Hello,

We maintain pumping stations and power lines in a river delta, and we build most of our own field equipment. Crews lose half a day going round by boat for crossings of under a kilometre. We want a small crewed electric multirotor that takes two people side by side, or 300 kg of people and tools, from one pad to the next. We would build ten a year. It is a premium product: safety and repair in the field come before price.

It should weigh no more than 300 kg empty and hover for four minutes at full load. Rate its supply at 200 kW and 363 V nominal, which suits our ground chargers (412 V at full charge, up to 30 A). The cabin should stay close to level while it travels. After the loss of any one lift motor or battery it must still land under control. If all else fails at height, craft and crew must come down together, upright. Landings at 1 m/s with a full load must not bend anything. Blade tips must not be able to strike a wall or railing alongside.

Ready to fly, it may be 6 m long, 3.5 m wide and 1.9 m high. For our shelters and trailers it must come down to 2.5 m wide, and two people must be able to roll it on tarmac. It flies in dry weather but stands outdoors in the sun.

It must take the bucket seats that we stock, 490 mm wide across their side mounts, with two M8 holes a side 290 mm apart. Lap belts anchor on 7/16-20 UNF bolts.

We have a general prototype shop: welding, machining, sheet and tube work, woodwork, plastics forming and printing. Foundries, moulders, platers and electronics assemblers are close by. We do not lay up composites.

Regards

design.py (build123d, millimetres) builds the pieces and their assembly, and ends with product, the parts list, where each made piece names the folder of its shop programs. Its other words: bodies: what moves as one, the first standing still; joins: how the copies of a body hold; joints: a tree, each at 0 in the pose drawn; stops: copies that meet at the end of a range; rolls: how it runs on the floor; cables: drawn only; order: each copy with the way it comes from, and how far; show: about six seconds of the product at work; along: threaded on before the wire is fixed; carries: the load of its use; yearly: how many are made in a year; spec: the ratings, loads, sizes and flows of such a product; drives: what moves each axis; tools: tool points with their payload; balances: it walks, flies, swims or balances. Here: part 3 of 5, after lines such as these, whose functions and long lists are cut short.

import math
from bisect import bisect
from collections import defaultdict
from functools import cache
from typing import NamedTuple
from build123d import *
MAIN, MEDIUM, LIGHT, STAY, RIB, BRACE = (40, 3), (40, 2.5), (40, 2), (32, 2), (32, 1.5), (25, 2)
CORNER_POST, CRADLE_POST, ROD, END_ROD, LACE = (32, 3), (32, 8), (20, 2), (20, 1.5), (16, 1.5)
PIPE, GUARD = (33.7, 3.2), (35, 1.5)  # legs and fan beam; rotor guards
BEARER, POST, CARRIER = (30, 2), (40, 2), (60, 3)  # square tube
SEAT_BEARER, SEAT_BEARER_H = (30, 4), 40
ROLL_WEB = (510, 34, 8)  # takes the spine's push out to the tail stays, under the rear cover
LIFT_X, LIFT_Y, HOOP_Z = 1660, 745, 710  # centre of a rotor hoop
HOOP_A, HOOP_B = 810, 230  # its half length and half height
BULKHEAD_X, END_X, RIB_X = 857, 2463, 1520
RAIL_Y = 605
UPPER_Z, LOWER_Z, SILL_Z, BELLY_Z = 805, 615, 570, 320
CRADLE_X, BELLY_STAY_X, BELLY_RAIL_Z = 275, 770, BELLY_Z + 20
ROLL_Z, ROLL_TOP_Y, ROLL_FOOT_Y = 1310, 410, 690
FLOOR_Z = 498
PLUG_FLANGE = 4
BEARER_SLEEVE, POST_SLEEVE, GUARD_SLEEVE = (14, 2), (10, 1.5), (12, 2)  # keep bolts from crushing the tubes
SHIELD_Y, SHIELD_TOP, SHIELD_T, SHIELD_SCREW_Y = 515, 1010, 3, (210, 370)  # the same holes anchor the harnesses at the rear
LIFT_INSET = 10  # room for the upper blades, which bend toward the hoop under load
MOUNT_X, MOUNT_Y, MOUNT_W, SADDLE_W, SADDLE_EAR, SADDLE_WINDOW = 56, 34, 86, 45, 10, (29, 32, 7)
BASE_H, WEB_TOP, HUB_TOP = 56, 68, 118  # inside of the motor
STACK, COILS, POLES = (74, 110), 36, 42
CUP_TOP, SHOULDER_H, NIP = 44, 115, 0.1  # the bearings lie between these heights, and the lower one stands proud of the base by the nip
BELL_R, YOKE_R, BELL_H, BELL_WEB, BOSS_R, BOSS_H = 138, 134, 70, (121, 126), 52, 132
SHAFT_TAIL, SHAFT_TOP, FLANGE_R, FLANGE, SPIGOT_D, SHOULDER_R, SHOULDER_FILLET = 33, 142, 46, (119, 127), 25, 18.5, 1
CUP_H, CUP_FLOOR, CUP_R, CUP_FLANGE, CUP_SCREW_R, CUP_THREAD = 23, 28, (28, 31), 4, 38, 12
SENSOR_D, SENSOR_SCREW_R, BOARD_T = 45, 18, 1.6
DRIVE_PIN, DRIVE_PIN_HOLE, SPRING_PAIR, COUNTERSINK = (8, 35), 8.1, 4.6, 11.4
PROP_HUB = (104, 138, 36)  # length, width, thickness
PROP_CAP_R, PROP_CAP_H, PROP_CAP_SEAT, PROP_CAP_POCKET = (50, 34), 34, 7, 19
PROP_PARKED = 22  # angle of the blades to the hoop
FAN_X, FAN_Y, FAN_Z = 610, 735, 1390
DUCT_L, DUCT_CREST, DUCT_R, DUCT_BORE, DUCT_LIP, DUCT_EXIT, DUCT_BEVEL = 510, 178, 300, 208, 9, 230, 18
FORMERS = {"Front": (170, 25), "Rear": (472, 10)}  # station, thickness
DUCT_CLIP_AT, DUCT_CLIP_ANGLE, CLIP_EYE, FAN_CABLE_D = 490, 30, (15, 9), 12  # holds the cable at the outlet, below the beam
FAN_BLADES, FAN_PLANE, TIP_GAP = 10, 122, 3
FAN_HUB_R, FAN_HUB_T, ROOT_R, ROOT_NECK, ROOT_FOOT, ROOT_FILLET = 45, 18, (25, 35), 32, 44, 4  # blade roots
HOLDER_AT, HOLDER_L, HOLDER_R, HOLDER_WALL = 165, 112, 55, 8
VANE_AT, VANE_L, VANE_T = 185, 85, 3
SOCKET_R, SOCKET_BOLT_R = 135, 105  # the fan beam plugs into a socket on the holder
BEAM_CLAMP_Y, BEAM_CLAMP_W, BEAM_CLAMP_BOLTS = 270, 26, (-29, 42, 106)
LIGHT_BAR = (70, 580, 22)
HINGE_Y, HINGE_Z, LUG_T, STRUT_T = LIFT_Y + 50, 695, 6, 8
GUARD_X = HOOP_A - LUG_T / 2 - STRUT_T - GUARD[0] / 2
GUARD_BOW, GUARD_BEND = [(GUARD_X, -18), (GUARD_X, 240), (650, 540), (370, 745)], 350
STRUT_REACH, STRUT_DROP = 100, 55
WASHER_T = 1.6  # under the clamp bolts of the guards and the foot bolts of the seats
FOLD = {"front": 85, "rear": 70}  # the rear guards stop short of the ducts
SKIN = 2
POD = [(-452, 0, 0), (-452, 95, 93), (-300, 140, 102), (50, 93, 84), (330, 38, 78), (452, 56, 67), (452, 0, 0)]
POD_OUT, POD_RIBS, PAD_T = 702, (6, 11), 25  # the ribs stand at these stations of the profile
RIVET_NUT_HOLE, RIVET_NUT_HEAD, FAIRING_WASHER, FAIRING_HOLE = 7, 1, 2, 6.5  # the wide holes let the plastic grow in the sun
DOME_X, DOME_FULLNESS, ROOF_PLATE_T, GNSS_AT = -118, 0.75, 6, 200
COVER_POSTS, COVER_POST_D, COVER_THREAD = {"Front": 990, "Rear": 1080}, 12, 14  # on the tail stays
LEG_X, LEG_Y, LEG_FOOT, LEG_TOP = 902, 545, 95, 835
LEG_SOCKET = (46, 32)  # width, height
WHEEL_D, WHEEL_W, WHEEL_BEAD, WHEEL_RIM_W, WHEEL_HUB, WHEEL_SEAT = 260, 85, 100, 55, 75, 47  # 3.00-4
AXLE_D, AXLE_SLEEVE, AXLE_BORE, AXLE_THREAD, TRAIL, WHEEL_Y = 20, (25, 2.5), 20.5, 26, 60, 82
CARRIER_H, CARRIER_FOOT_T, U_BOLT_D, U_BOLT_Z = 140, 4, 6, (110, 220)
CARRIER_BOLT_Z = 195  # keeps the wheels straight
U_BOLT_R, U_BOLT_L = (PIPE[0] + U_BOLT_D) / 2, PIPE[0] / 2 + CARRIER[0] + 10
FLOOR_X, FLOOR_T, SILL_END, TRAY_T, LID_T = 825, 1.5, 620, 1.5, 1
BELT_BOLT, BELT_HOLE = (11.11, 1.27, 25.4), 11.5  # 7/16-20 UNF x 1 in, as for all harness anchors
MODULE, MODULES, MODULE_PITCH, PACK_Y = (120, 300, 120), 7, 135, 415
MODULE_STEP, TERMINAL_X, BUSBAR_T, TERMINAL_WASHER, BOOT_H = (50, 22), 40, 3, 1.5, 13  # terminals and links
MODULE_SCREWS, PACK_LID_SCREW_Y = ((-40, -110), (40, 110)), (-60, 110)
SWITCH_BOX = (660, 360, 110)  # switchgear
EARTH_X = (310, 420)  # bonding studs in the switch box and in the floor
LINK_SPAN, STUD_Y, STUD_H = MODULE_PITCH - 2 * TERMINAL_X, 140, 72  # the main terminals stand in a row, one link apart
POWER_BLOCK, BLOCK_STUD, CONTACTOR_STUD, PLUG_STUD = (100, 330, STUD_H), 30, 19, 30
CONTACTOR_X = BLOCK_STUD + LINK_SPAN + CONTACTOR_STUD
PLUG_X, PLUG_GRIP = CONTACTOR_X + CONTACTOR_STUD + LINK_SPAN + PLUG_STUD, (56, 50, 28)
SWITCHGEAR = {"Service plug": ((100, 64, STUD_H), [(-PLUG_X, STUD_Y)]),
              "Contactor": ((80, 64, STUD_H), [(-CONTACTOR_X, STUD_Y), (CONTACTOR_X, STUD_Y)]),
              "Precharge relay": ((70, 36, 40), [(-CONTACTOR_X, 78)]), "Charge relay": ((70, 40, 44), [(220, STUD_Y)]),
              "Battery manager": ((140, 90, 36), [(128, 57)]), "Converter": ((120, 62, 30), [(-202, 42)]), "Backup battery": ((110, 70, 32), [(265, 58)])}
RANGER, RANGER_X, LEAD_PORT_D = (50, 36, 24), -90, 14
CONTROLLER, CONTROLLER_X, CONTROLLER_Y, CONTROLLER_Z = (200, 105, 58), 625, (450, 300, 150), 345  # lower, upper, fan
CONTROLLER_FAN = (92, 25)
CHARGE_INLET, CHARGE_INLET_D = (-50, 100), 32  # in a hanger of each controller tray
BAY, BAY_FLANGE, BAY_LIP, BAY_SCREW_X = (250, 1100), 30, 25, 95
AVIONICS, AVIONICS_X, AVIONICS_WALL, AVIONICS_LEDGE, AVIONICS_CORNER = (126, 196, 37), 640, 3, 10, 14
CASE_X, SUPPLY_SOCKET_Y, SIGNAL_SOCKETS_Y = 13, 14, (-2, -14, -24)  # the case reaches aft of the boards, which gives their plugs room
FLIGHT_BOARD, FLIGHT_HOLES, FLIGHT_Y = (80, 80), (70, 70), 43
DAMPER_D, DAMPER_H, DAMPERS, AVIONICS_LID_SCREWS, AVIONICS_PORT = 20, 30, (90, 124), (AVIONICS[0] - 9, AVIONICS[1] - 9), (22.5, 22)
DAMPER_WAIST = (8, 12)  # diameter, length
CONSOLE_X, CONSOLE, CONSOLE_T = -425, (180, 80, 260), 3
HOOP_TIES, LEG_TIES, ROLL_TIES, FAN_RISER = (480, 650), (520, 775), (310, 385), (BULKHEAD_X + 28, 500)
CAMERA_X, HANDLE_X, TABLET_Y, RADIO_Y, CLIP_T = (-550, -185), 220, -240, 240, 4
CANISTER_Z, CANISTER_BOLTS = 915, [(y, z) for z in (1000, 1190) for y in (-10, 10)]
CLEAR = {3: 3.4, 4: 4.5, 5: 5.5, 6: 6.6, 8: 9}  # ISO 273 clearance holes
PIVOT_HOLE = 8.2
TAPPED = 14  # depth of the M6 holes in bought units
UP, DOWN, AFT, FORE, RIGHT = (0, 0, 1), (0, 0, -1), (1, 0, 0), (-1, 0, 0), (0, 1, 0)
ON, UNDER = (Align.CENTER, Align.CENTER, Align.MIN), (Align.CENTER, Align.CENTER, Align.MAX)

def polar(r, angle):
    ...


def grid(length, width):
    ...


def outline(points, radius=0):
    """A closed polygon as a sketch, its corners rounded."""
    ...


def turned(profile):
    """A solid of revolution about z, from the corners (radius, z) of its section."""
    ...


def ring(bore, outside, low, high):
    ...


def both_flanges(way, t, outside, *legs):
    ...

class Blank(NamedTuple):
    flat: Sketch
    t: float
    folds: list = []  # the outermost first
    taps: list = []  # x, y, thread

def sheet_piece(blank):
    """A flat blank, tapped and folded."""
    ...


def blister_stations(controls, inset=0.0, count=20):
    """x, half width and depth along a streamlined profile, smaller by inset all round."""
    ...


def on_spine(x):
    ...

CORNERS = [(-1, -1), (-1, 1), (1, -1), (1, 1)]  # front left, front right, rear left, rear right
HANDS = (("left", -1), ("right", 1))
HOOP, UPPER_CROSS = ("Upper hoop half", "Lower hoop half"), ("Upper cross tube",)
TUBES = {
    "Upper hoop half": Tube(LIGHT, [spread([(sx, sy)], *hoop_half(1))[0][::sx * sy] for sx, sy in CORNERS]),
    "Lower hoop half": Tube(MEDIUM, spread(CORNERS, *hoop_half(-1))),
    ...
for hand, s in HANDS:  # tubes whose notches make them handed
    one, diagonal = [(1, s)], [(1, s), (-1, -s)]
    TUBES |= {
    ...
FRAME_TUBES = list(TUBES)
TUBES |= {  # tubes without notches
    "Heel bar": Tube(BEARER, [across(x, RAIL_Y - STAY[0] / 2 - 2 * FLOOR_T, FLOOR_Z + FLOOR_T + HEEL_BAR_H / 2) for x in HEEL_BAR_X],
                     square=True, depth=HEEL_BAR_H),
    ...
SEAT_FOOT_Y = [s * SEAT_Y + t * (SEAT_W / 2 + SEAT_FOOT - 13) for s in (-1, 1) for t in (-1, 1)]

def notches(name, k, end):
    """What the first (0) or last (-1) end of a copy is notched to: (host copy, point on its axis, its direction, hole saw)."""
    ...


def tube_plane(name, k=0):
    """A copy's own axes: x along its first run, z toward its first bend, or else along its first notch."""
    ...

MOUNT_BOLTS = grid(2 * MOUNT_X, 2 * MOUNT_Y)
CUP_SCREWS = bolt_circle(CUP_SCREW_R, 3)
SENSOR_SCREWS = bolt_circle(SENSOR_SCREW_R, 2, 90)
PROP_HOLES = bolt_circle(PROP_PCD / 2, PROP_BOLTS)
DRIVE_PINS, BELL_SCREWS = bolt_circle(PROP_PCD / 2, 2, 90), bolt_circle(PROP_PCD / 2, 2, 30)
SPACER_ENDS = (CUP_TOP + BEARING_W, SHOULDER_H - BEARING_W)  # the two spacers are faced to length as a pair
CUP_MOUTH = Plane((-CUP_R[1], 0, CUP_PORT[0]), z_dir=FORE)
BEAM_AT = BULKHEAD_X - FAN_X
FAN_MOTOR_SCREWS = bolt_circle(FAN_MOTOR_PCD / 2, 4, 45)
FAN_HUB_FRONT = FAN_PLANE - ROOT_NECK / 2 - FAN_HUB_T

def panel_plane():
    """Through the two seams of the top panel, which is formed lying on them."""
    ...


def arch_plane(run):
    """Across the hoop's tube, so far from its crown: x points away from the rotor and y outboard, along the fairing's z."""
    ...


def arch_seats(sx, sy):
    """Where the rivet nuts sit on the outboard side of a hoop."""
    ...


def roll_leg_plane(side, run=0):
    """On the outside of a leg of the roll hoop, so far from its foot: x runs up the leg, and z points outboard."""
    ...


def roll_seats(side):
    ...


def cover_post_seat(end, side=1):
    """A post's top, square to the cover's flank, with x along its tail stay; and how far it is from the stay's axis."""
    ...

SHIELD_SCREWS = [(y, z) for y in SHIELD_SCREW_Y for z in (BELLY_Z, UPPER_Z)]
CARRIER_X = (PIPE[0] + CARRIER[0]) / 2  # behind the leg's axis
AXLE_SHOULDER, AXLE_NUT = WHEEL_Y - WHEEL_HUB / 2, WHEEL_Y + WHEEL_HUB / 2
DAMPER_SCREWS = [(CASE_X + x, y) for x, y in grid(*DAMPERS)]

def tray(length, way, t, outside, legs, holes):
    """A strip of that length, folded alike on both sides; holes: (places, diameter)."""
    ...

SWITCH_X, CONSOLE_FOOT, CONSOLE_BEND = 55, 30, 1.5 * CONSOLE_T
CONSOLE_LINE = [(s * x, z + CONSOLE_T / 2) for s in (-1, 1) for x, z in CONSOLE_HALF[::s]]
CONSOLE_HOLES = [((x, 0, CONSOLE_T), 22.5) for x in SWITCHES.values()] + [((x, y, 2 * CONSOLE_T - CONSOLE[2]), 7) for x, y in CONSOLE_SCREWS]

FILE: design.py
def make_console():
    """Carries the landing button, the stop button and the arming key between the seats, in reach of a belted occupant"""
    with BuildPart() as part:
        with BuildLine(Plane.XZ):
            FilletPolyline(*CONSOLE_LINE, radius=CONSOLE_BEND)
        with BuildSketch(Plane.YZ.offset(CONSOLE_LINE[0][0])), Locations((0, CONSOLE_LINE[0][1])):
            Rectangle(CONSOLE[1], CONSOLE_T)
        sweep()
        for at, d in CONSOLE_HOLES:
            with Locations(at):
                Hole(d / 2)
    return part.part


def make_emergency_stop_button():
    with BuildPart() as part:
        add(turned([(0, -13), (11, -13), (11, 0), (15, 0), (15, 11), (9, 11), (9, 20), (20, 20), (20, 39), (0, 39)]))
        fillet(part.edges().sort_by(Axis.Z)[-1], 9)
        add(turned([(14, 0), (26, 0), (31, 40), (29, 40), (24, 2), (14, 2)]))  # shroud against knees and elbows
    return part.part


def make_landing_button():
    """Tells the autopilot to stop where it is and land."""
    return turned([(0, -13), (11, -13), (11, 0), (15, 0), (15, 11), (12, 11), (12, 9), (0, 9)])


def make_arming_key_switch():
    with BuildPart() as part:
        add(turned([(0, -13), (11, -13), (11, 0), (15, 0), (15, 9), (9.5, 9), (9.5, 16), (0, 16)]))
        with BuildSketch(Plane.YZ), Locations((0, 28)):
            RectangleRounded(22, 28, 8)
        extrude(amount=1.2, both=True)
    return part.part


def make_contact_block():
    """Screws onto the switch's neck from behind the panel."""
    with BuildPart() as part:
        Cylinder(14.5, 14, align=UNDER)
        with Locations((0, 0, -14)):
            Box(30, 38, 31, align=UNDER)
        Cylinder(11, 13, align=UNDER, mode=Mode.SUBTRACT)
    return part.part


def tube_clip(d):
    """The sprung jaw of a bought mount: it grips a tube along x, and is open toward -z."""
    with BuildPart(mode=Mode.PRIVATE) as part:
        with BuildSketch(Plane.YZ):
            Circle(d / 2 + CLIP_T)
            Circle(d / 2, mode=Mode.SUBTRACT)
            with Locations((0, -d / 7)):
                Rectangle(2 * d, d, align=(Align.CENTER, Align.MAX), mode=Mode.SUBTRACT)
        extrude(amount=15, both=True)
    return part.part


def cable_tie(tube_d, spacing, bundle_d):
    """Round a tube on the z axis and the cables that run beside it on +x."""
    slope = math.degrees(math.acos((tube_d - bundle_d) / 2 / spacing))
    with BuildPart() as part:
        with BuildSketch():
            for grow, mode in ((1.2, Mode.ADD), (0, Mode.SUBTRACT)):
                with BuildLine():
                    near = CenterArc((0, 0), tube_d / 2 + grow, slope, 360 - 2 * slope)
                    far = CenterArc((spacing, 0), bundle_d / 2 + grow, -slope, 2 * slope)
                    Line(near @ 1, far @ 0)
                    Line(far @ 1, near @ 0)
                make_face(mode=mode)
            with Locations((spacing + bundle_d / 2 + 3.5, 0)):
                Rectangle(6, 8)
        extrude(amount=3.8, both=True)
    return part.part


def make_hoop_tie():
    return cable_tie(MAIN[0], 33, 27)


def make_leg_tie():
    return cable_tie(PIPE[0], (Vector(FAN_RISER) - (LEG_X, LEG_Y)).length, FAN_CABLE_D + 0.5)


def make_roll_tie():
    return cable_tie(MAIN[0], FAN_RISER[0] - BULKHEAD_X, FAN_CABLE_D + 0.5)


CLIP_BAND = 1.6


def make_cable_clip():
    with BuildPart() as part:
        with BuildSketch(Plane.XZ):
            add(outline([(-6, 0), (CLIP_EYE[0] - 3, 0), (CLIP_EYE[0], CLIP_BAND), (-6, CLIP_BAND)]))
            with Locations(CLIP_EYE):
                Circle(FAN_CABLE_D / 2 + 2.4)
                Circle(FAN_CABLE_D / 2, mode=Mode.SUBTRACT)
        extrude(amount=6, both=True)
        Hole(CLEAR[5] / 2)
    return part.part


def make_cabin_camera():
    with BuildPart() as part:
        with Locations((0, 0, 45)):
            Box(30, 62, 44, align=ON)
        fillet(part.edges().filter_by(Axis.X), 7)
        with Locations(Plane((15, 14, 70), z_dir=AFT)):
            Cylinder(12, 7, align=ON)
        with Locations((0, 0, STAY[0] / 2 + 1)):
            Cylinder(7, 30, align=ON)
        add(tube_clip(STAY[0]))
    return part.part


TABLET_BOLT = -SHIELD_SCREW_Y[0] - TABLET_Y  # one of the shield's bolts keeps the mount from turning


def make_tablet():
    with BuildPart() as part:
        with Locations((0, -98, 115)):
            Box(100, 10, 145)
        fillet(part.edges().filter_by(Axis.Y), 9)
        with Locations(Plane((0, -2, MAIN[0] / 2 + 8), z_dir=(0, -94, 87))):
            Cylinder(7, 125, align=ON)
        with Locations((0, 0, MAIN[0] / 2 + 1)):
            Cylinder(12, 18, align=ON)
        with Locations((0, 0, 0), (TABLET_BOLT - 4, 0, 0)):
            add(tube_clip(MAIN[0]), rotation=(90, 0, 0))
        with Locations(Plane((TABLET_BOLT, 0, 0), z_dir=RIGHT)):
            Hole(CLEAR[6] / 2)
    return part.part


def make_telemetry_radio():
    with BuildPart() as part:
        add(turned([(0, 21), (10, 21), (10, 70), (5, 80), (4, 168), (0, 170)]))
        add(tube_clip(MAIN[0]), rotation=(90, 0, 0))
    return part.part


def make_parachute_handle():
    with BuildPart() as part:
        with BuildSketch(Plane.XZ), Locations((0, 95)):
            SlotOverall(120, 26)
        extrude(amount=10, both=True)
        with Locations((0, 0, STAY[0] / 2 + 1)):
            Cylinder(8, 70, align=ON)
        with BuildSketch(Plane.YZ), Locations((0, -10)):  # a saddle, bolted through the roof tube
            SlotCenterToCenter(20, STAY[0] + 8, rotation=90)
            SlotCenterToCenter(20, STAY[0], rotation=90, mode=Mode.SUBTRACT)
            Rectangle(2 * STAY[0], 2 * STAY[0], align=(Align.CENTER, Align.MAX), mode=Mode.SUBTRACT)
        extrude(amount=15, both=True)
        with Locations(Plane.XZ):
            Hole(CLEAR[6] / 2)
    return part.part


# ---------------------------------------------------------------- Battery, switchgear and avionics
PLUG_R = CRADLE_POST[0] / 2 - CRADLE_POST[1] - 0.1
PLUG_OUTSIDE = [(CRADLE_POST[0] / 2, 0), (CRADLE_POST[0] / 2, PLUG_FLANGE), (PLUG_R, PLUG_FLANGE), (PLUG_R, 21), (PLUG_R - 1, 22)]


def sleeve(stock, length):
    return turned(ring(stock[0] - 2 * stock[1], stock[0], -length / 2, length / 2))


def make_bearer_sleeve():
    return sleeve(BEARER_SLEEVE, BEARER[0])


def make_seat_sleeve():
    return sleeve(BEARER_SLEEVE, SEAT_BEARER_H)


def roll_web_blank():
    length, width, t = ROLL_WEB
    edge = [(0, length / 2), (10, length / 2), (width, length / 8)]
    return Blank(outline(edge + [(x, -y) for x, y in edge[::-1]], 2), t)


def make_roll_web():
    return sheet_piece(roll_web_blank())


def make_guard_sleeve():
    return turned(ring(PIVOT_HOLE, GUARD_SLEEVE[0], -GUARD[0] / 2, GUARD[0] / 2))


def make_post_sleeve():
    return sleeve(POST_SLEEVE, POST[0])


def end_plug(stock):
    """Its ribs are drawn as one, squeezed to the bore"""
    r, rib = stock[0] / 2, stock[0] / 2 - stock[1] + 0.03
    return turned([(0, 0), (rib - 3, 0), (rib - 3, -10), (rib - 1, -10), (rib, -8), (rib, 0), (r, 0), (r, 1.5), (r - 2, 3), (0, 3)])


def make_frame_plug():
    return end_plug(LIGHT)


def make_guard_plug():
    return end_plug(GUARD)


def make_leg_plug():
    return end_plug(PIPE)


def make_cradle_plug():
    return turned([(4, 0), *PLUG_OUTSIDE, (4, PLUG_OUTSIDE[-1][1])])  # tapped M8


MODULE_X = [(k - MODULES // 2) * MODULE_PITCH for k in range(MODULES)]
TERMINALS = [(s * TERMINAL_X, (MODULE_STEP[0] - MODULE[1]) / 2, MODULE[2] - MODULE_STEP[1]) for s in (-1, 1)]
PACK_L = MODULES * MODULE_PITCH + 10


def make_battery_module():
    length, width, height = MODULE
    with BuildPart() as part:
        Box(*MODULE, align=ON)
        chamfer(part.edges().filter_by(Axis.Z), 5)
        with Locations((0, -width / 2, height)):
            Box(length, 2 * MODULE_STEP[0], 2 * MODULE_STEP[1], mode=Mode.SUBTRACT)
        with Locations(*MODULE_SCREWS, *TERMINALS, *[(0, y, height) for y in PACK_LID_SCREW_Y]):
            Cylinder(3, 2 * TAPPED, mode=Mode.SUBTRACT)
    return part.part


def busbar_blank():
    with BuildSketch(mode=Mode.PRIVATE) as sketch:
        RectangleRounded(LINK_SPAN + 26, 32, 5)
        with GridLocations(LINK_SPAN, 0, 2, 1):
            SlotOverall(9, 7, mode=Mode.SUBTRACT)
    return Blank(sketch.sketch, BUSBAR_T)


def make_busbar():
    return sheet_piece(busbar_blank())


def make_cable_lug():
    with BuildPart() as part:
        with BuildSketch(), Locations((0, -8)):
            SlotOverall(38, 20, rotation=90)
        extrude(amount=BUSBAR_T)
        with Locations(Plane((0, -26, -3), z_dir=(0, -1, 0))):
            Cylinder(8, 26, align=ON)
        Hole(CLEAR[6] / 2)
    return part.part


def boot(footprint):
    """A silicone cover that is stretched over a live link"""
    inside = offset(footprint, -0.5, mode=Mode.PRIVATE)
    with BuildPart(mode=Mode.PRIVATE) as part:
        extrude(offset(inside, 1.5, mode=Mode.PRIVATE), BOOT_H, dir=UP)
        extrude(inside, BOOT_H - 1.5, dir=UP, mode=Mode.SUBTRACT)
    return part.part


def make_link_boot():
    """Closed underneath, where the link bridges the gap between two modules."""
    cover = boot(Face(busbar_blank().flat.face().outer_wire()))
    with BuildPart() as part:
        add(cover)
        Box(MODULE_PITCH - MODULE[0], cover.bounding_box().size.Y, 1.5, align=UNDER)
    return part.part


def make_end_boot():
    cover = boot(Pos(0, -8) * SlotOverall(38, 20, rotation=90))
    with BuildPart() as part:
        add(cover)
        with Locations((0, -30, 0)):
            Box(16, 16, 11, mode=Mode.SUBTRACT)
    return part.part


def battery_tray_blank():
    return tray(PACK_L, 90, TRAY_T, MODULE[1] + 12, (24,), [([(at + x, y) for at in MODULE_X for x, y in MODULE_SCREWS], 7)])


def make_battery_tray():
    return sheet_piece(battery_tray_blank())


PACK_LID_SCREWS = [(x, y) for x in (MODULE_X[0], MODULE_X[-1]) for y in PACK_LID_SCREW_Y]


def battery_lid_blank():
    return tray(PACK_L, 90, LID_T, MODULE[1] + 12, (-12,), [(PACK_LID_SCREWS, 7.5)])


def make_battery_lid():
    return sheet_piece(battery_lid_blank())


def unit_feet(size):
    return [(s * (size[0] / 2 - 10), 0) for s in (-1, 1)]


def unit_case(size, height):
    """The base of a bought unit, with two M6 holes underneath."""
    with BuildPart(mode=Mode.PRIVATE) as part:
        Box(size[0], size[1], height, align=ON)
        chamfer(part.edges().filter_by(Axis.Z), 3)
        with Locations(*unit_feet(size)):
            Cylinder(3, TAPPED, align=ON, mode=Mode.SUBTRACT)
    return part.part


def finned_unit(size, fins):
    with BuildPart() as part:
        add(unit_case(size, size[2]))
        with Locations((0, 0, size[2])), GridLocations(0, size[1] / (fins + 1), 1, fins):
            Box(size[0], 0.7 * size[1] / (fins + 1), size[2] - 22, align=UNDER, mode=Mode.SUBTRACT)
    return part.part


def studs(x, rows=(0,)):
    return [(s * x, y, STUD_H) for y in rows for s in (-1, 1)]


def studded_unit(body, terminals):
    """A unit of the main circuit; its terminals are tapped M6."""
    with BuildPart() as part:
        add(body)
        with Locations(*terminals):
            Cylinder(8.5, 16, align=UNDER)
            Hole(3, TAPPED)
    return part.part


def make_contactor():
    with BuildPart() as part:
        add(unit_case(SWITCHGEAR["Contactor"][0], 16))
        with Locations((0, 0, 16)):
            Cylinder(29, STUD_H - 30, align=ON)
    return studded_unit(part.part, studs(CONTACTOR_STUD))


def make_service_plug():
    """Its grip holds the pack's fuse, and is pulled out through the floor of the switch box."""
    with BuildPart() as part:
        add(unit_case(SWITCHGEAR["Service plug"][0], STUD_H - 14))
        Box(*PLUG_GRIP, align=UNDER)
        with BuildSketch(Plane.XZ), Locations((0, 12 - PLUG_GRIP[2])):
            SlotOverall(44, 16)
        extrude(amount=PLUG_GRIP[1], both=True, mode=Mode.SUBTRACT)
    return studded_unit(part.part, studs(PLUG_STUD))


def make_power_block():
    return studded_unit(unit_case(POWER_BLOCK, STUD_H - 4), studs(BLOCK_STUD, (-STUD_Y, STUD_Y)))


def plain_unit(name):
    size = SWITCHGEAR[name][0]
    return unit_case(size, size[2])


def make_precharge_relay():
    return plain_unit("Precharge relay")


def make_charge_relay():
    return plain_unit("Charge relay")


def make_battery_manager():
    return plain_unit("Battery manager")


def make_converter():
    return finned_unit(SWITCHGEAR["Converter"][0], 5)


def make_backup_battery():
    return plain_unit("Backup battery")


def make_charge_inlet():
    r = CHARGE_INLET_D / 2
    return turned([(0, -38), (r - 3, -38), (r - 3, -14), (r, -14), (r, 0), (21, 0), (21, 3), (18, 3), (18, 16), (16, 18), (0, 18)])


def make_inlet_nut():
    return hex_nut(CHARGE_INLET_D, 38, 5)


def make_rangefinder():
    with BuildPart() as part:
        add(unit_case(RANGER, RANGER[2] - 6))
        with Locations((0, 0, RANGER[2])), GridLocations(20, 0, 2, 1):
            Cylinder(8, 6, align=UNDER)
    return part.part


def make_motor_controller():
    """Its fan blows down into the fins, and the air leaves at both ends."""
    sink, (side, height) = finned_unit(CONTROLLER, 14), CONTROLLER_FAN
    with BuildPart() as part:
        add(sink)
        with BuildSketch(Plane.XY.offset(CONTROLLER[2])):
            RectangleRounded(side, side, 6)
            Circle(side / 2 - 2, mode=Mode.SUBTRACT)
            Circle(side / 5)
            with PolarLocations(side / 4, 4, 45):
                Rectangle(side / 2, 4)
        extrude(amount=height)
    return part.part


BOX_FLANGE, BOX_SIDE_PORT_Z, BOX_END_PORT_Z, BOX_PORT_D = 22, 35, 70, 40
BOX_SIDE_PORTS, BOX_END_PORTS = (-285, 285), (-STUD_Y, -52, 52, STUD_Y)
BOX_LID_SCREWS = grid(SWITCH_BOX[0] - 200, SWITCH_BOX[1] + 2 * BOX_FLANGE - 22)
BOX_UNITS = [("Power block", POWER_BLOCK, (0, 0))] + [(name, size, (s * x, s * y)) for name, (size, places) in SWITCHGEAR.items() for x, y in places for s in (-1, 1)]
MAIN_STUDS = sorted(at + s * x for at, x in ((-PLUG_X, PLUG_STUD), (-CONTACTOR_X, CONTACTOR_STUD), (0, BLOCK_STUD), (CONTACTOR_X, CONTACTOR_STUD)) for s in (-1, 1))


def switch_box_blank():
    length, width, height = SWITCH_BOX
    sides, side_edge = both_flanges(90, TRAY_T, width / 2, height, -BOX_FLANGE)
    ends, end_edge = both_flanges(0, TRAY_T, length / 2, height - 1)
    foot = side_edge - BOX_FLANGE - height + 4 * TRAY_T - sides[0].allowance(TRAY_T), end_edge - (height - 1)  # of a side and an end wall, in the flat
    ports = ([(x, s * (foot[0] + BOX_SIDE_PORT_Z)) for x in BOX_SIDE_PORTS for s in (-1, 1)]
             + [(s * (foot[1] + BOX_END_PORT_Z), y) for y in BOX_END_PORTS for s in (-1, 1)])
    feet = [(x + u, y + v) for _, size, (x, y) in BOX_UNITS + [("", RANGER, (RANGER_X, 0))] for u, v in unit_feet(size)]
    with BuildSketch(mode=Mode.PRIVATE) as sketch:
        Rectangle(2 * end_edge, 2 * sides[-1].at - 4)
        Rectangle(2 * ends[0].at - 4, 2 * side_edge)
        for places, d in ((ports, BOX_PORT_D), (feet + [(EARTH_X[0], 0)], 7), ([(RANGER_X - 50, 0)], LEAD_PORT_D),
                          (grid(length - 200, 2 * side_edge - 18), 3.4)):
            with Locations(*places):
                Circle(d / 2, mode=Mode.SUBTRACT)
        with Locations((-PLUG_X, STUD_Y), (PLUG_X, -STUD_Y)):
            RectangleRounded(PLUG_GRIP[0] + 2, PLUG_GRIP[1] + 2, 2, mode=Mode.SUBTRACT)
    return Blank(sketch.sketch, TRAY_T, sides + ends)


def make_switch_box():
    return sheet_piece(switch_box_blank())


def switch_box_lid_blank():
    with BuildSketch(mode=Mode.PRIVATE) as sketch:
        RectangleRounded(SWITCH_BOX[0], SWITCH_BOX[1] + 2 * BOX_FLANGE, 6)
        with Locations(*BOX_LID_SCREWS):
            Circle(2.8, mode=Mode.SUBTRACT)
    return Blank(sketch.sketch, LID_T)


def make_switch_box_lid():
    return sheet_piece(switch_box_lid_blank())


def grommet(hole, panel):
    """Pushed in from above, barb first"""
    r, bore = hole / 2, 0.42 * hole
    return turned([(bore, -3), (r - 0.5, -3), (r + 1, 0), (r, 0), (r, panel), (r + 3, panel), (r + 3, panel + 2), (bore, panel + 2)])


def make_case_grommet():
    return grommet(AVIONICS_PORT[1], AVIONICS_WALL)


def make_roof_grommet():
    return grommet(LEAD_PORT_D, ROOF_PLATE_T)


def make_sensor_grommet():
    return grommet(LEAD_PORT_D, TRAY_T)


def make_box_grommet():
    return grommet(BOX_PORT_D, TRAY_T)


def controller_tray_blank():
    feet = [(x, s * y) for y in CONTROLLER_Y for s in (-1, 1) for x, _ in unit_feet(CONTROLLER)]
    vents = [(0, s * y) for y in CONTROLLER_Y for s in (-1, 1)] + [(-55, 0), (55, 0)]
    hangers, hanger_edge = both_flanges(90, FLOOR_T, BAY[1] / 2, FLOOR_Z - CONTROLLER_Z, -BAY_FLANGE)
    lips, lip_edge = both_flanges(0, FLOOR_T, BAY[0] / 2, -BAY_LIP)  # stiffen the span
    inlet = (CHARGE_INLET[0], hangers[-1].at + hangers[-1].allowance(FLOOR_T) - 2 * FLOOR_T + CHARGE_INLET[1])
    with BuildSketch(mode=Mode.PRIVATE) as sketch:
        RectangleRounded(2 * lips[0].at - 6, 2 * hanger_edge, 4)
        RectangleRounded(2 * lip_edge, 2 * hangers[-1].at - 40, 4)
        for places, d in ((feet + grid(2 * BAY_SCREW_X, 2 * hanger_edge - 26 + 2 * FLOOR_T), 7), (vents, 80), ([inlet], CHARGE_INLET_D + 0.5)):
            with Locations(*places):
                Circle(d / 2, mode=Mode.SUBTRACT)
    return Blank(sketch.sketch, FLOOR_T, hangers[:2] + lips + hangers[2:])


def make_controller_tray():
    return sheet_piece(controller_tray_blank())


def avionics_pockets():
    """The room above the boards' posts, and the wells between them: centre, length, width, corner, floor."""
    length, width, _ = AVIONICS
    floor, plugs = AVIONICS_WALL - 1, CASE_X + length / 2 - 2 * AVIONICS_WALL - FLIGHT_BOARD[0] / 2
    return [((CASE_X, 0), length - 2 * AVIONICS_WALL, width - 2 * AVIONICS_WALL, AVIONICS_CORNER, AVIONICS_LEDGE),
            *[((x, 0), well, width - 4 * AVIONICS_WALL, 11, floor) for x, well in ((0, FLIGHT_HOLES[0] - 8), ((FLIGHT_BOARD[0] + plugs) / 2, plugs))],
            *[((CASE_X, s * FLIGHT_Y), length - 4 * AVIONICS_WALL, FLIGHT_HOLES[1] - 8, 9, floor) for s in (-1, 1)]]


FLIGHT_SCREWS = [(x, y + s * FLIGHT_Y) for s in (-1, 1) for x, y in grid(*FLIGHT_HOLES)]
CASE_SCREWS = [(CASE_X + x, y) for x, y in grid(*AVIONICS_LID_SCREWS)]
AVIONICS_PORTS = [(CASE_X + AVIONICS[0] / 2, s * FLIGHT_Y, AVIONICS_PORT[0]) for s in (-1, 1)]


def avionics_outline():
    with BuildSketch(mode=Mode.PRIVATE) as sketch, Locations((CASE_X, 0)):
        RectangleRounded(*AVIONICS[:2], 4)
    return sketch.sketch

def make_avionics_case():
    with BuildPart() as part:
        extrude(avionics_outline(), AVIONICS[2], dir=UP)
        for centre, length, width, corner, floor in avionics_pockets():
            with BuildSketch(Plane.XY.offset(floor)), Locations(centre):
                RectangleRounded(length, width, corner)
            extrude(amount=AVIONICS[2], mode=Mode.SUBTRACT)
        with Locations(*FLIGHT_SCREWS):
            Hole(1.5)
        with Locations(*DAMPER_SCREWS):
            Hole(CLEAR[6] / 2)
        with Locations(*[(x, y, AVIONICS[2]) for x, y in CASE_SCREWS]):
            Hole(1.5, 8)
            Hole(1.25, 10)
        with Locations(*[Plane(port, z_dir=AFT) for port in AVIONICS_PORTS]):
            Cylinder(AVIONICS_PORT[1] / 2, 4 * AVIONICS_WALL, mode=Mode.SUBTRACT)
    return part.part


def avionics_lid_blank():
    with BuildSketch(mode=Mode.PRIVATE) as sketch:
        add(avionics_outline())
        with Locations(*CASE_SCREWS):
            Circle(CLEAR[3] / 2, mode=Mode.SUBTRACT)
    return Blank(sketch.sketch, TRAY_T)


def make_avionics_lid():
    return sheet_piece(avionics_lid_blank())


def make_flight_board():
    with BuildPart() as part:
        Box(*FLIGHT_BOARD, BOARD_T, align=ON)
        with Locations(*grid(*FLIGHT_HOLES)):
            Hole(1.6)
        with Locations((FLIGHT_BOARD[0] / 2 - 4.7, SUPPLY_SOCKET_Y)), GridLocations(0, 4.7, 1, 2):
            Hole(1.5)  # pegs of the Micro-Fit socket
    return part.part


def make_avionics_damper():
    """Its soft waist keeps the shaking of the rotors from the inertial sensors."""
    waist, length = DAMPER_WAIST
    with BuildPart() as part:
        Cylinder(DAMPER_D / 2, DAMPER_H, align=ON)
        revolve(Plane.XZ * outline(ring(waist, 2 * DAMPER_D, (DAMPER_H - length) / 2, (DAMPER_H + length) / 2), 2), Axis.Z, mode=Mode.SUBTRACT)
        with Locations((0, 0, 0), (0, 0, DAMPER_H)):
            Cylinder(3, 16, mode=Mode.SUBTRACT)
    return part.part


# ---------------------------------------------------------------- Standard fasteners
def cap_screw(d, length):
    head, key = {3: (5.5, 2.5), 5: (8.5, 4), 6: (10, 5), 8: (13, 6)}[d]  # ISO 4762
    with BuildPart() as part:
        Cylinder(head / 2, d, align=ON)
        Cylinder(d / 2, length, align=UNDER)
        with BuildSketch(Plane.XY.offset(d)):
            RegularPolygon(key / 2, 6, major_radius=False)
        extrude(amount=-0.55 * d, mode=Mode.SUBTRACT)
    return part.part


def hex_nut(d, flats, height, collar=0.0):
    with BuildPart() as part:
        with BuildSketch():
            RegularPolygon(flats / 2, 6, major_radius=False)
        extrude(amount=height)
        Cylinder(0.45 * flats, height + collar, align=ON)
        Hole(d / 2)
    return part.part


def hex_bolt(d, length, flats, head):
    with BuildPart() as part:
        with BuildSketch():
            RegularPolygon(flats / 2, 6, major_radius=False)
        extrude(amount=head)
        Cylinder(d / 2, length, align=UNDER)
    return part.part


def low_head_screw(head, length):
    """M5, from the corners of its head's section."""
    top = head[-1][1]
    with BuildPart() as part:
        add(turned([(0, -length), (2.5, -length), *head, (0, top)]))
        with BuildSketch(Plane.XY.offset(top)):
            RegularPolygon(1.5, 6, major_radius=False)
        extrude(amount=-2, mode=Mode.SUBTRACT)
    return part.part


BUTTON_HEAD = [(2.5, 0), (4.75, 0), (4.75, 0.4), (4.3, 1.1), (1.9, 2.75)]  # ISO 7380


def make_fairing_screw():
    return low_head_screw(BUTTON_HEAD, 20)


def make_cover_screw():
    return low_head_screw(BUTTON_HEAD, 12)


def make_countersunk_screw():
    return low_head_screw([(2.5, -3.1), (5.6, 0)], 12)  # ISO 10642


def make_rivet_nut():
    body = RIVET_NUT_HOLE / 2  # as set, it fills its hole
    return turned([(2.5, -12), (body - 0.4, -12), (body, -11.6), (body, 0), (5, 0), (5, RIVET_NUT_HEAD), (2.8, RIVET_NUT_HEAD), (2.8, -6.5), (2.5, -6.5)])


def make_fairing_washer():
    return turned(ring(5.3, 10, 0, FAIRING_WASHER))


def make_terminal_washer():
    return turned(ring(6.4, 14, 0, TERMINAL_WASHER))  # DIN 6796, 2 high when free


def make_washer_m8():
    return turned(ring(8.4, 16, 0, WASHER_T))  # ISO 7089


def make_hex_bolt():
    return hex_bolt(8, 16, 13, 5.3)  # ISO 4017


def make_belt_bolt():
    return hex_bolt(BELT_BOLT[0], BELT_BOLT[2], 15.9, 7.1)


def make_belt_nut():
    return hex_nut(BELT_BOLT[0], 15.9, 8.5, 3)


def make_tapping_screw():
    return turned([(0, -13), (0.4, -13), (2.1, -9.6), (2.1, 0), (4, 0), (4, 2), (2.6, 3.5), (0, 3.5)])


def make_nut_m6():
    return hex_nut(6, 10, 5.2, 1.8)


def make_nut_m8():
    return hex_nut(8, 13, 6.8, 2.4)


def make_axle_nut():
    return hex_nut(16, 24, 14.8, 4.8)


def make_screw_m3x6():
    return cap_screw(3, 6)


def make_screw_m5x12():
    return cap_screw(5, 12)


def make_screw_m6x8():
    return cap_screw(6, 8)


def make_screw_m6x12():
    return cap_screw(6, 12)


def make_screw_m6x16():
    return cap_screw(6, 16)


def make_screw_m6x20():
    return cap_screw(6, 20)


def make_screw_m6x50():
    return cap_screw(6, 50)


def make_screw_m6x55():
    return cap_screw(6, 55)


def make_screw_m6x60():
    return cap_screw(6, 60)


def make_screw_m8x25():
    return cap_screw(8, 25)


def make_screw_m8x45():
    return cap_screw(8, 45)


def make_screw_m8x50():
    return cap_screw(8, 50)


def make_screw_m8x60():
    return cap_screw(8, 60)


def make_screw_m8x65():
    return cap_screw(8, 65)


# ---------------------------------------------------------------- Layout
X, Y, Z, FLIP = Vector(AFT), Vector(RIGHT), Vector(UP), Rot(180, 0, 0)
PLACES, BODIES = defaultdict(list), defaultdict(list)
JOINS, ORDER, JOINTS, STOPS, DRIVES, WHEELS = [], [], [], [], [], []


def listed(vector):
    return [round(v, 3) + 0.0 for v in vector]


class Bench:
    """A unit that is built up in its own axes. Each call places copies and notes the step that brings them in."""

    def __init__(self, at=(0, 0, 0), body="airframe", steps=None):
        self.at, self.body, self.steps = Location(at), body, [] if steps is None else steps

    def point(self, local):
        return (self.at * Pos(local)).position

    def way(self, local):
        return self.point(local) - self.at.position

    def step(self, copies, *moves):
        """moves: the way out from its place."""
        step, moves = {"put": copies}, [self.way(move) for move in moves]
        if len(moves) == 1:
            step |= {"from": listed(moves[0].normalized()), "travel": round(moves[0].length)}
        elif moves:
            step["path"] = [listed(move) for move in moves]
        self.steps.append(step)

    def copy(self, name, place=(0, 0, 0), body=None, **joins):
        PLACES[name].append(self.at * Location(place))
        label = f"{name}-{len(PLACES[name])}"
        BODIES[body or self.body].append(label)
        JOINS.extend([label, other, kind] for kind, others in joins.items() for other in others)
        return label

    def fit(self, name, places=(0, 0, 0), *moves, **words):
        copies = [self.copy(name, place, **words) for place in (places if isinstance(places, list) else [places])]
        self.step(copies, *moves)
        return copies

    def drive(self, name, seats, way, *onward):
        """Screws or nuts that bear on the seats, from that way."""
        travel = int(name.split("x")[1]) + 5 if name.startswith("Screw") else 20
        return self.fit(name, [Plane(seat, z_dir=way) for seat in seats], way * travel, *onward)

    def bolt(self, size, seats, way, grip, *onward):
        """Screws through the grip, with lock nuts."""
        self.drive(f"Screw {size}", seats, way, *onward)
        self.drive(f"Nut {size[:2]}", [Vector(seat) - way * grip for seat in seats], -way)

    def take(self, name, unit, *moves):
        ORDER.append({"group": name, "steps": unit.steps})
        self.step([f"@{name}"], *moves)

    def hinge(self, name, at, axis, **words):
        JOINTS.append({"name": name, "type": "hinge", "on": "airframe", "moves": name, "at": listed(self.point(at)), "axis": listed(self.way(axis)), **words})


def on_craft(at=(0, 0, 0), body="airframe"):
    return Bench(at, body, ORDER)


def level(points, z):
    return [(x, y, z) for x, y in points]


def corner_name(sx, sy):
    return f"{'rear' if sx > 0 else 'front'} {'right' if sy > 0 else 'left'}"


def spine_plane(x):
    along = Vector(on_spine(x + 1)) - on_spine(x)
    return Plane(on_spine(x), along, along.cross(Y)).offset(MAIN[0] / 2)


def hinge_plane(sx, sy):
    """A guard's axes: x outboard, y up, z along its hinge from the lift axis."""
    return Plane((sx * LIFT_X, sy * HINGE_Y, HINGE_Z), Y * sy, X * sy)


def lift_plane(sx, sy, up):
    return Plane((sx * LIFT_X, sy * LIFT_Y, HOOP_Z + up * (HOOP_B - LIFT_INSET)), X * sx, Z * -up)


def fan_plane(side):
    return Plane((FAN_X, side * FAN_Y, FAN_Z), Y * -side, X)


def duct_clip_plane(side):
    """On the liner, in a fan's axes: z points inward, and x down the wall."""
    angle = side * DUCT_CLIP_ANGLE
    return Plane((*polar(DUCT_BORE - 0.05, angle), DUCT_CLIP_AT), polar(side, angle + 90), polar(-1, angle))


# The tubes as they go into the welding jig: copies, and the side that they come from
JIG = [
    ("Lower rail", [2], Z), ("Cradle post", [2], X), ("Seat bearer", [1], -Z), ("Cradle post", [1], Z), ("Lower rail", [1], Z),
    ("Side diagonal", [3, 4, 8, 7, 5, 1, 6, 2], Z), ("Upper rail", [1, 2], Z), ("Cradle post", [3, 4], X), ("Seat bearer", [2], -Z), ("Belly stay", [1], -X),
    ("Belly stay", [4, 3], X), ("Belly stay", [2], -X), ("Belly rail", [1, 2], -Z), ("Corner post", [1], -X), ("Corner post", [3], X), ("Corner post", [2], -X),
    ("Corner post", [4], X), ("Bottom cross tube", [1, 2], Y), ("Upper cross tube", [2], Y),
    ("Centre post", [1], Z), ("Roll hoop", [1], Z), ("Roof tube left", [1], -X), ("Pylon leg left", [1], -X), ("Roof tube right", [1], -X),
    ("Pylon leg right", [1], (-1, 1, -2)), ("Upper cross tube", [1], Y), ("Spine", [1], (-2, 0, 1)), ("Nose mast", [1], -Z),
    ("Nose keel", [1], -X), ("Tail stay right", [1], -Y), ("Tail tie", [1], -Y), ("Tail stay left", [1], (1, -1, 0)),
    ("Tail mast", [1], Y), ("Tail keel", [1], X), ("Hoop stub right", [1], Y), ("Hoop stub left", [2], Y), ("Hoop stub left", [1], -Y),
    ("Hoop stub right", [2], -Y), ("Lower rib right", [1], Y), ("Lower rib left", [2], Y), ("Lower rib left", [1], -Y),
    ("Lower rib right", [2], -Y), ("Inner nose rib right", [1], Y), ("Inner nose rib left", [1], -Y),
    ("Nose stay right", [1], (-2, 2, -1)), ("Nose stay left", [1], (-2, -2, -1)), ("Outer nose rib left", [1], -Y),
    ("Outer nose rib right", [1], Y), ("Tail rib left", [1], -Y), ("Tail rib right", [1], Y), ("Tail brace right", [1], Y),
    ("Tail brace left", [1], -Y), ("End rod right", [1], Z), ("End rod left", [2, 1], Z), ("End rod right", [2], Z),
    ("End rod left", [3], Z), ("End rod right", [3], Z), ("Nose rod right", [1], Y), ("Nose rod left", [1], -Y), ("End lace", [1], -Y),
    ("End lace", [2], Y), ("End lace", [5, 3], -Y), ("End lace", [4, 8], Y), ("End lace", [7], -Y), ("End lace", [6], Y),
    ("Upper hoop half", [1, 3], -Y), ("Upper hoop half", [2, 4], Y), ("Lower hoop half", [1, 3], -Y), ("Lower hoop half", [2, 4], Y),
]


def weld_frame():
    craft = on_craft()
    for name in FRAME_TUBES:
        for k in range(len(TUBES[name].runs)):
            craft.copy(name, tube_plane(name, k), weld=[host for end in (0, -1) for host, *_ in notches(name, k, end)])
    JOINS.extend([[f"Upper hoop half-{k}", f"Lower hoop half-{k}", "weld"] for k in range(1, 5)] + [["Spine-1", "Nose keel-1", "weld"]])
    for name, copies, way in JIG:
        for k in copies:
            craft.step([f"{name}-{k}"], Vector(way).normalized() * (200 if TUBES[name].square else 150))
    for k, (sx, sy) in enumerate(CORNERS, 1):
        craft.fit("Cradle plug", (sx * CRADLE_X, sy * RAIL_Y, BELLY_Z), Z * -40, weld=[f"Cradle post-{k}"])
        for tube, z in (("Bottom", BELLY_Z), ("Upper", UPPER_Z)):
            craft.fit("Leg socket", Plane((sx * BULKHEAD_X, sy * LEG_Y, z), X * sx, Y * -sx), X * 40 * sx, weld=[f"{tube} cross tube-{1 + (sx > 0)}"])
        on_craft(hinge_plane(sx, sy)).fit("Rear hinge lug" if sx > 0 else "Front hinge lug", [(0, 0, s * HOOP_A - LUG_T / 2) for s in (-1, 1)],
                                          X * 40, weld=[f"{half}-{k}" for half in HOOP])
        for up, half in zip((1, -1), HOOP):  # the jig holds the saddles level, and so sets the lift axis upright
            on_craft(lift_plane(sx, sy, up)).fit("Motor saddle", [Plane.YZ.offset(s * MOUNT_X) for s in (-1, 1)], Z * 40, weld=[f"{half}-{k}"])
    for k, sx in enumerate((-1, 1), 1):
        craft.fit("Seat sleeve", [(sx * CRADLE_X, y, FLOOR_Z - SEAT_BEARER_H / 2) for y in SEAT_FOOT_Y], Z * -220, weld=[f"Seat bearer-{k}"])
    craft.fit("Post sleeve", [Plane((BULKHEAD_X, y, z), z_dir=X) for y, z in CANISTER_BOLTS], X * -60, weld=["Centre post-1"])
    craft.fit("Roof plate", spine_plane(DOME_X), Z * 40, weld=["Spine-1"])
    craft.fit("Floor", (0, 0, FLOOR_Z), Z * 340, Y * -1400, weld=["Seat bearer-1", "Seat bearer-2", "Lower rail-1", "Lower rail-2"])
    craft.fit("Heel bar", [tube_plane("Heel bar", k) for k in (0, 1)], Z * 340, Y * -1400, weld=["Floor-1"])
    craft.fit("Roll web", (BULKHEAD_X + MAIN[0] / 2, 0, ROLL_Z - ROLL_WEB[2] / 2), X * 20, Z * 80, weld=["Roll hoop-1"])
    for end in COVER_POSTS:
        for hand, s in HANDS:
            craft.fit(f"{end} cover post", cover_post_seat(end, s)[0], Z * 30, weld=[f"Tail stay {hand}-1"])


def fit_shield():
    craft, back = on_craft(), -BULKHEAD_X - MAIN[0] / 2
    for _, s in HANDS:
        craft.fit("Front shield", Plane((back - SHIELD_T / 2, 0, 0), Y * s, X * s).offset(-SHIELD_T / 2), X * -60, Y * 40 * s, Z * -750)
    for name, y in (("Tablet", TABLET_Y), ("Telemetry radio", RADIO_Y)):
        craft.fit(name, Plane((-BULKHEAD_X, y, UPPER_Z), Y, Z), X * 60, snap=["Upper cross tube-1"])
    seats, mount = [(back - SHIELD_T, s * y, z) for _, s in HANDS for y, z in SHIELD_SCREWS], (back - SHIELD_T, TABLET_Y + TABLET_BOLT, UPPER_Z)
    craft.bolt("M6x50", [seat for seat in seats if seat != mount], -X, MAIN[0] + SHIELD_T)
    craft.bolt("M6x55", [mount], -X, MAIN[0] + SHIELD_T + CLIP_T)


def fit_gear(k, sx, sy):
    leg, carrier = on_craft((sx * LEG_X, sy * LEG_Y, 0)), Bench((sx * LEG_X, sy * LEG_Y, 0))
    tube, end = on_craft().fit("Leg", tube_plane("Leg", k), Z * -560), TUBES["Bottom cross tube"].runs[sx > 0][sy > 0]
    leg.fit("Leg plug", (0, 0, LEG_TOP), Z * 30, press=tube)
    on_craft().fit("Frame plug", Plane(end, z_dir=Y * sy), Y * 30 * sy, press=[f"Bottom cross tube-{1 + (sx > 0)}"])
    leg.bolt("M8x60", [(0, sy * LEG_SOCKET[0] / 2, z) for z in (BELLY_Z, UPPER_Z)], Y * sy, LEG_SOCKET[0])
    box, axle = carrier.fit("Axle carrier"), Plane((TRAIL, 0, WHEEL_D / 2), z_dir=Y)
    carrier.fit("Carrier foot", (0, 0, LEG_FOOT - CARRIER_FOOT_T), Z * -20, weld=box)
    carrier.fit("Axle sleeve", axle, Y * 90, weld=box)
    leg.take(f"{corner_name(sx, sy)} axle carrier", carrier, Z * -160)
    leg.bolt("M8x50", [(-PIPE[0] / 2, 0, CARRIER_BOLT_Z)], -X, PIPE[0] + CARRIER[1])
    leg.fit("U bolt", [(0, 0, z) for z in U_BOLT_Z], X * -120)
    leg.drive("Nut M6", [(CARRIER_X + CARRIER[0] / 2, s * U_BOLT_R, z) for z in U_BOLT_Z for s in (-1, 1)], X)
    leg.fit("Axle", axle, Y * 200 * sy)
    for side, s in (("inner", -sy), ("outer", sy)):
        name, hub = f"{corner_name(sx, sy)} {side} wheel", Plane((TRAIL, s * WHEEL_Y, WHEEL_D / 2), -Z, Y * s)
        wheel = [leg.copy("Wheel bearings", hub), leg.copy("Wheel rim", hub, name), leg.copy("Tyre", hub, name)]
        leg.step(wheel, Y * 120 * s)
        leg.drive("Axle nut", [(TRAIL, s * AXLE_NUT, WHEEL_D / 2)], Y * s, Y * 15 * s)
        leg.hinge(name, hub.origin, Y)
        WHEELS.append([name, wheel[-1]])


def fit_lift_unit(sx, sy, up):
    """Neighbours turn opposite ways, and so do the two propellers of a station."""
    name, at, sense = f"{corner_name(sx, sy)} {'upper' if up > 0 else 'lower'} rotor", lift_plane(sx, sy, up), sx * sy * up
    hoop, motor, cup = on_craft(at), Bench(at), Bench(at)
    parked = Location(at) * Rot(0, 0, PROP_PARKED)
    rotor, bell = Bench(parked, name, motor.steps), Bench(parked, name)

    base, shaft = motor.fit("Motor base"), [rotor.copy("Motor shaft")]
    stator = motor.fit("Lift stator", (0, 0, 0), Z * 90, glue=base)
    for z in (SPACER_ENDS[1], CUP_TOP):
        motor.step([motor.copy("Bearing outer ring", (0, 0, z), press=base), rotor.copy("Bearing inner ring", (0, 0, z), press=shaft)], Z * -80)
        if z > CUP_TOP:
            motor.fit("Outer spacer", (0, 0, 0), Z * -70)
            rotor.fit("Inner spacer", (0, 0, 0), Z * -70)
    rotor.step(shaft, Z * 100)
    rotor.drive("Shaft lock nut", [(0, 0, CUP_TOP)], -Z)
    rotor.fit("Encoder magnet", (0, 0, SHAFT_TAIL), Z * -20, glue=shaft)
    rotor.fit("Drive pin", level(DRIVE_PINS, FLANGE[0]), Z * 20, press=shaft)
    wall = cup.fit("Encoder cup")
    cup.fit("Encoder board", (0, 0, CUP_FLOOR), Z * 30)
    cup.drive("Screw M3x6", level(SENSOR_SCREWS, CUP_FLOOR + BOARD_T), Z)
    cup.fit("Encoder grommet", CUP_MOUTH, X * -20, press=wall)
    motor.take(f"{name} encoder", cup, Z * -40)
    motor.drive("Screw M5x12", level(CUP_SCREWS, CUP_TOP - CUP_FLANGE), -Z)
    drum = bell.fit("Motor bell")
    magnets = bell.fit("Lift magnet rotor", (0, 0, 0), Z * -60, glue=drum)
    motor.take(f"{name} bell", bell, Z * 90)
    rotor.drive("Countersunk screw", level(BELL_SCREWS, BOSS_H - 0.1), Z)
    seat = BOSS_H + PROP_HUB[2]
    rotor.fit("Propeller CCW" if sense > 0 else "Propeller CW", Plane((0, 0, (BOSS_H + seat) / 2), X, Z * -up), Z * 40)
    rotor.fit("Crush cone", (0, 0, seat), Z * 20)
    rotor.fit("Spring washer pair", level(PROP_HOLES, seat + PROP_CAP_SEAT), Z * 40)
    rotor.drive("Screw M8x60", level(PROP_HOLES, seat + PROP_CAP_SEAT + SPRING_PAIR), Z)

    hoop.take(f"{name} unit", motor, Y * -500 * sense)
    hoop.drive("Screw M8x25", level(MOUNT_BOLTS, BASE_H - SADDLE_EAR), -Z)
    hoop.hinge(name, (0, 0, sum(STACK) / 2), Z * -up * sense)
    DRIVES.append({"joint": name, "by": stator + magnets, "rated": 80, "peak": 130, "speed": 3700 * 6})


def fit_guard(k, sx, sy):
    name, end = f"{corner_name(sx, sy)} guard", "rear" if sx > 0 else "front"
    hinge, guard = on_craft(hinge_plane(sx, sy)), Bench(hinge_plane(sx, sy), name)
    pod = Bench(Plane(guard.point((POD_OUT, 0, 0)), X * -sx, Y * sy), name, guard.steps)
    bow = Bench(body=name, steps=guard.steps).fit("Guard", tube_plane("Guard", k))
    for s in (-1, 1):
        guard.fit("Guard sleeve", [(out, 0, s * GUARD_X) for out in (0, STRUT_REACH)], Z * 40 * s, weld=bow)
    guard.fit("Guard plug", [Plane((GUARD_BOW[0][1], 0, s * GUARD_X), z_dir=-X) for s in (-1, 1)], X * -20, press=bow)
    ribs = [pod.fit(rib, Plane.YZ.offset(blister_stations(POD, SKIN)[station][0] - PAD_T / 2), Z * 60, glue=bow)[0]
            for rib, station in zip(("Wide pod rib", "Narrow pod rib"), POD_RIBS)]
    pod.fit("Guard pod", (0, 0, 0), Z * 100, glue=ribs)
    washers, struts = {s: (0, 0, s * (HOOP_A - (LUG_T + STRUT_T) / 2) - STRUT_T / 2) for s in (-1, 1)}, []
    for s in washers:
        struts += guard.fit("Guard strut", washers[s], Z * 20 * s)
        guard.drive("Screw M8x45", [(STRUT_REACH, 0, s * (GUARD_X - GUARD[0] / 2))], Z * -s)
    hinge.take(name, guard, X * 150)
    for s in washers:
        hinge.fit("Pivot spacer", washers[s], (60, 60, 0))
        hinge.bolt("M8x60", [(0, 0, s * (HOOP_A + LUG_T / 2))], Z * s, LUG_T + STRUT_T + GUARD[0])
        strut, slot = on_craft(hinge.at, name), Plane((0, -STRUT_DROP, s * (HOOP_A + LUG_T / 2)), z_dir=Z * s)
        strut.fit("Washer M8", slot, Z * 20 * s)
        clamp = strut.drive("Hex bolt", [slot.offset(WASHER_T).origin], Z * s)
    lug = f"{end.title()} hinge lug-{3 + sy}"
    hinge.hinge(name, (0, 0, 0), Z, range=[0, FOLD[end]], holds_by=[struts[-1], lug])
    STOPS.extend({"joint": name, "at": angle, "between": clamp + [lug]} for angle in (0, FOLD[end]))


def tie_cables(k, sx, sy):
    """Keeps the motors' cables out of the propellers."""
    craft, ties = on_craft(), []
    for up, half in zip((1, -1), HOOP):
        for across_hoop in map(arch_plane, HOOP_TIES):
            at, along = (Vector(-sx * v.X, 0, up * v.Y) for v in (across_hoop.origin, across_hoop.z_dir))
            ties.append(craft.copy("Hoop tie", Plane(at + (sx * LIFT_X, sy * LIFT_Y, HOOP_Z), Y * -sy, along), tie=[f"{half}-{k + 1}"]))
    for z in LEG_TIES if sx > 0 else ():
        ties.append(craft.copy("Leg tie", Plane((LEG_X, sy * LEG_Y, z), (FAN_RISER[0] - LEG_X, sy * (FAN_RISER[1] - LEG_Y)), Z), tie=[f"Leg-{k + 1}"]))
    for run in ROLL_TIES if sx > 0 else ():
        axis = roll_leg_plane(sy, run).offset(-MAIN[0] / 2)
        ties.append(craft.copy("Roll tie", Plane(axis.origin, X, axis.x_dir), tie=["Roll hoop-1"]))
    ORDER.append({"put": ties, "in_place": "tied"})


def fit_fairing(name, place, seats, tube, *moves):
    """Screwed over washers into rivet nuts in a tube."""
    craft, out = on_craft(), seats[0].z_dir
    craft.fit("Rivet nut", seats, out * 20, crimp=[tube])
    craft.fit("Fairing washer", [seat.offset(RIVET_NUT_HEAD) for seat in seats], out * 20)
    craft.fit(name, place, *moves)
    craft.fit("Fairing screw", [seat.offset(RIVET_NUT_HEAD + FAIRING_WASHER + SKIN) for seat in seats], out * 25)


def fit_arch(k, sx, sy):
    fit_fairing("Arch fairing", Plane((sx * LIFT_X, sy * LIFT_Y, HOOP_Z), X * -sy, Y * sy), arch_seats(sx, sy), f"Upper hoop half-{k + 1}", Y * 200 * sy)


def fit_roll_fairing(side):
    middle = roll_leg_plane(side).offset(RIVET_NUT_HEAD + FAIRING_WASHER + SKIN / 2)
    fit_fairing("Roll fairing", Plane(middle.origin, middle.x_dir, middle.z_dir * side).offset(-SKIN / 2), roll_seats(side), "Roll hoop-1", middle.z_dir * 40)


def fit_fan_beam():
    craft, front = on_craft(), BULKHEAD_X - BEAM_CLAMP_W
    halves = lambda side: [Plane((BULKHEAD_X, s * BEAM_CLAMP_Y, ROLL_Z), Z, Y * side) for _, s in HANDS]
    seats = lambda x, heights: [(x, s * BEAM_CLAMP_Y, ROLL_Z + h) for _, s in HANDS for h in heights]
    craft.fit("Beam clamp", halves(1), X * 30, Z * 200)
    craft.fit("Fan beam", tube_plane("Fan beam"), X * -60)
    craft.fit("Beam clamp", halves(-1), X * -40)
    craft.bolt("M8x65", seats(front, BEAM_CLAMP_BOLTS[:2]), -X, 2 * BEAM_CLAMP_W)
    lamp = (front, 0, ROLL_Z + BEAM_CLAMP_BOLTS[2])
    housing = craft.copy("Light bar", lamp)
    lenses = [craft.copy("Light bar lens", at, glue=[housing]) for at in (lamp, Pos(lamp) * Pos(-LIGHT_BAR[0], 0) * Rot(0, 0, 180))]  # sealed in by the lamp's maker
    craft.step([housing, *lenses], X * -60)
    craft.bolt("M8x65", seats(front - 3, BEAM_CLAMP_BOLTS[2:]), -X, 2 * BEAM_CLAMP_W + 3)


def fit_fan(hand, s):
    name, at = f"{hand} fan", fan_plane(s)
    beam, fan = on_craft(at), Bench(at)
    rotor, seat = Bench(at, name, fan.steps), (0, 0, HOLDER_AT + HOLDER_WALL)
    holder = fan.fit("Fan motor holder")
    fan.fit("Beam socket", (0, 0, BEAM_AT), X * 40, weld=holder)
    vanes = [fan.fit("Fan vane", Rot(0, 0, a) * Location(Plane.XZ.offset(-VANE_T / 2)), polar(40, a), weld=holder)[0] for a in (90, 180, 270)]
    liner = fan.fit("Duct liner", Rot(0, 0, 45), Z * 300, weld=vanes)
    formers = [fan.fit(f"{end} duct former", (0, 0, at), Z * (DUCT_L + 20 - at), glue=liner)[0] for end, (at, _) in FORMERS.items()]
    for a in range(0, 360, 90):
        fan.fit("Duct panel" if a else "Duct panel with port", Location(Plane((0, 0, 0), polar(1, a + 90), polar(1, a))) * panel_plane().location,
                polar(180, a), glue=formers)
    fan.fit("Duct inlet", FLIP, Z * -200, glue=formers[:1] + liner)
    motor = [fan.copy("Fan motor stator", seat), rotor.copy("Fan motor rotor", seat)]
    fan.step(motor, Z * 450)
    fan.drive("Screw M6x20", level(FAN_MOTOR_SCREWS, HOLDER_AT), -Z, Z * -170)
    hub = rotor.fit("Fan hub half", (0, 0, FAN_PLANE + ROOT_NECK / 2), Z * -170)
    for k in range(FAN_BLADES):
        rotor.fit("Fan blade", Plane((0, 0, FAN_PLANE), polar(1, k * 360 / FAN_BLADES), -Z), Z * -170, glue=hub)  # bedded in epoxy
    rotor.fit("Fan hub half", Pos(0, 0, FAN_PLANE - ROOT_NECK / 2) * FLIP, Z * -130)
    rotor.drive("Spinner", [(0, 0, FAN_HUB_FRONT)], -Z, Z * -100)
    clip = duct_clip_plane(s)
    fan.fit("Rivet nut", clip, clip.z_dir * 20, crimp=liner)
    fan.fit("Cable clip", clip.offset(RIVET_NUT_HEAD), clip.z_dir * 20)
    fan.fit("Screw M5x12", clip.offset(RIVET_NUT_HEAD + CLIP_BAND), clip.z_dir * 20)
    beam.take(name, fan, X * -300)
    for fastener, way in (("Screw M8x50", Z), ("Nut M8", -Z)):
        beam.drive(fastener, [way * MAIN[0] / 2 + (SOCKET_BOLT_R, 0, BEAM_AT)], way, Y * 60, Z * 330)
    beam.hinge(name, seat, -Z)
    DRIVES.append({"joint": name, "by": motor, "rated": 15, "peak": 25, "speed": 7000 * 6})
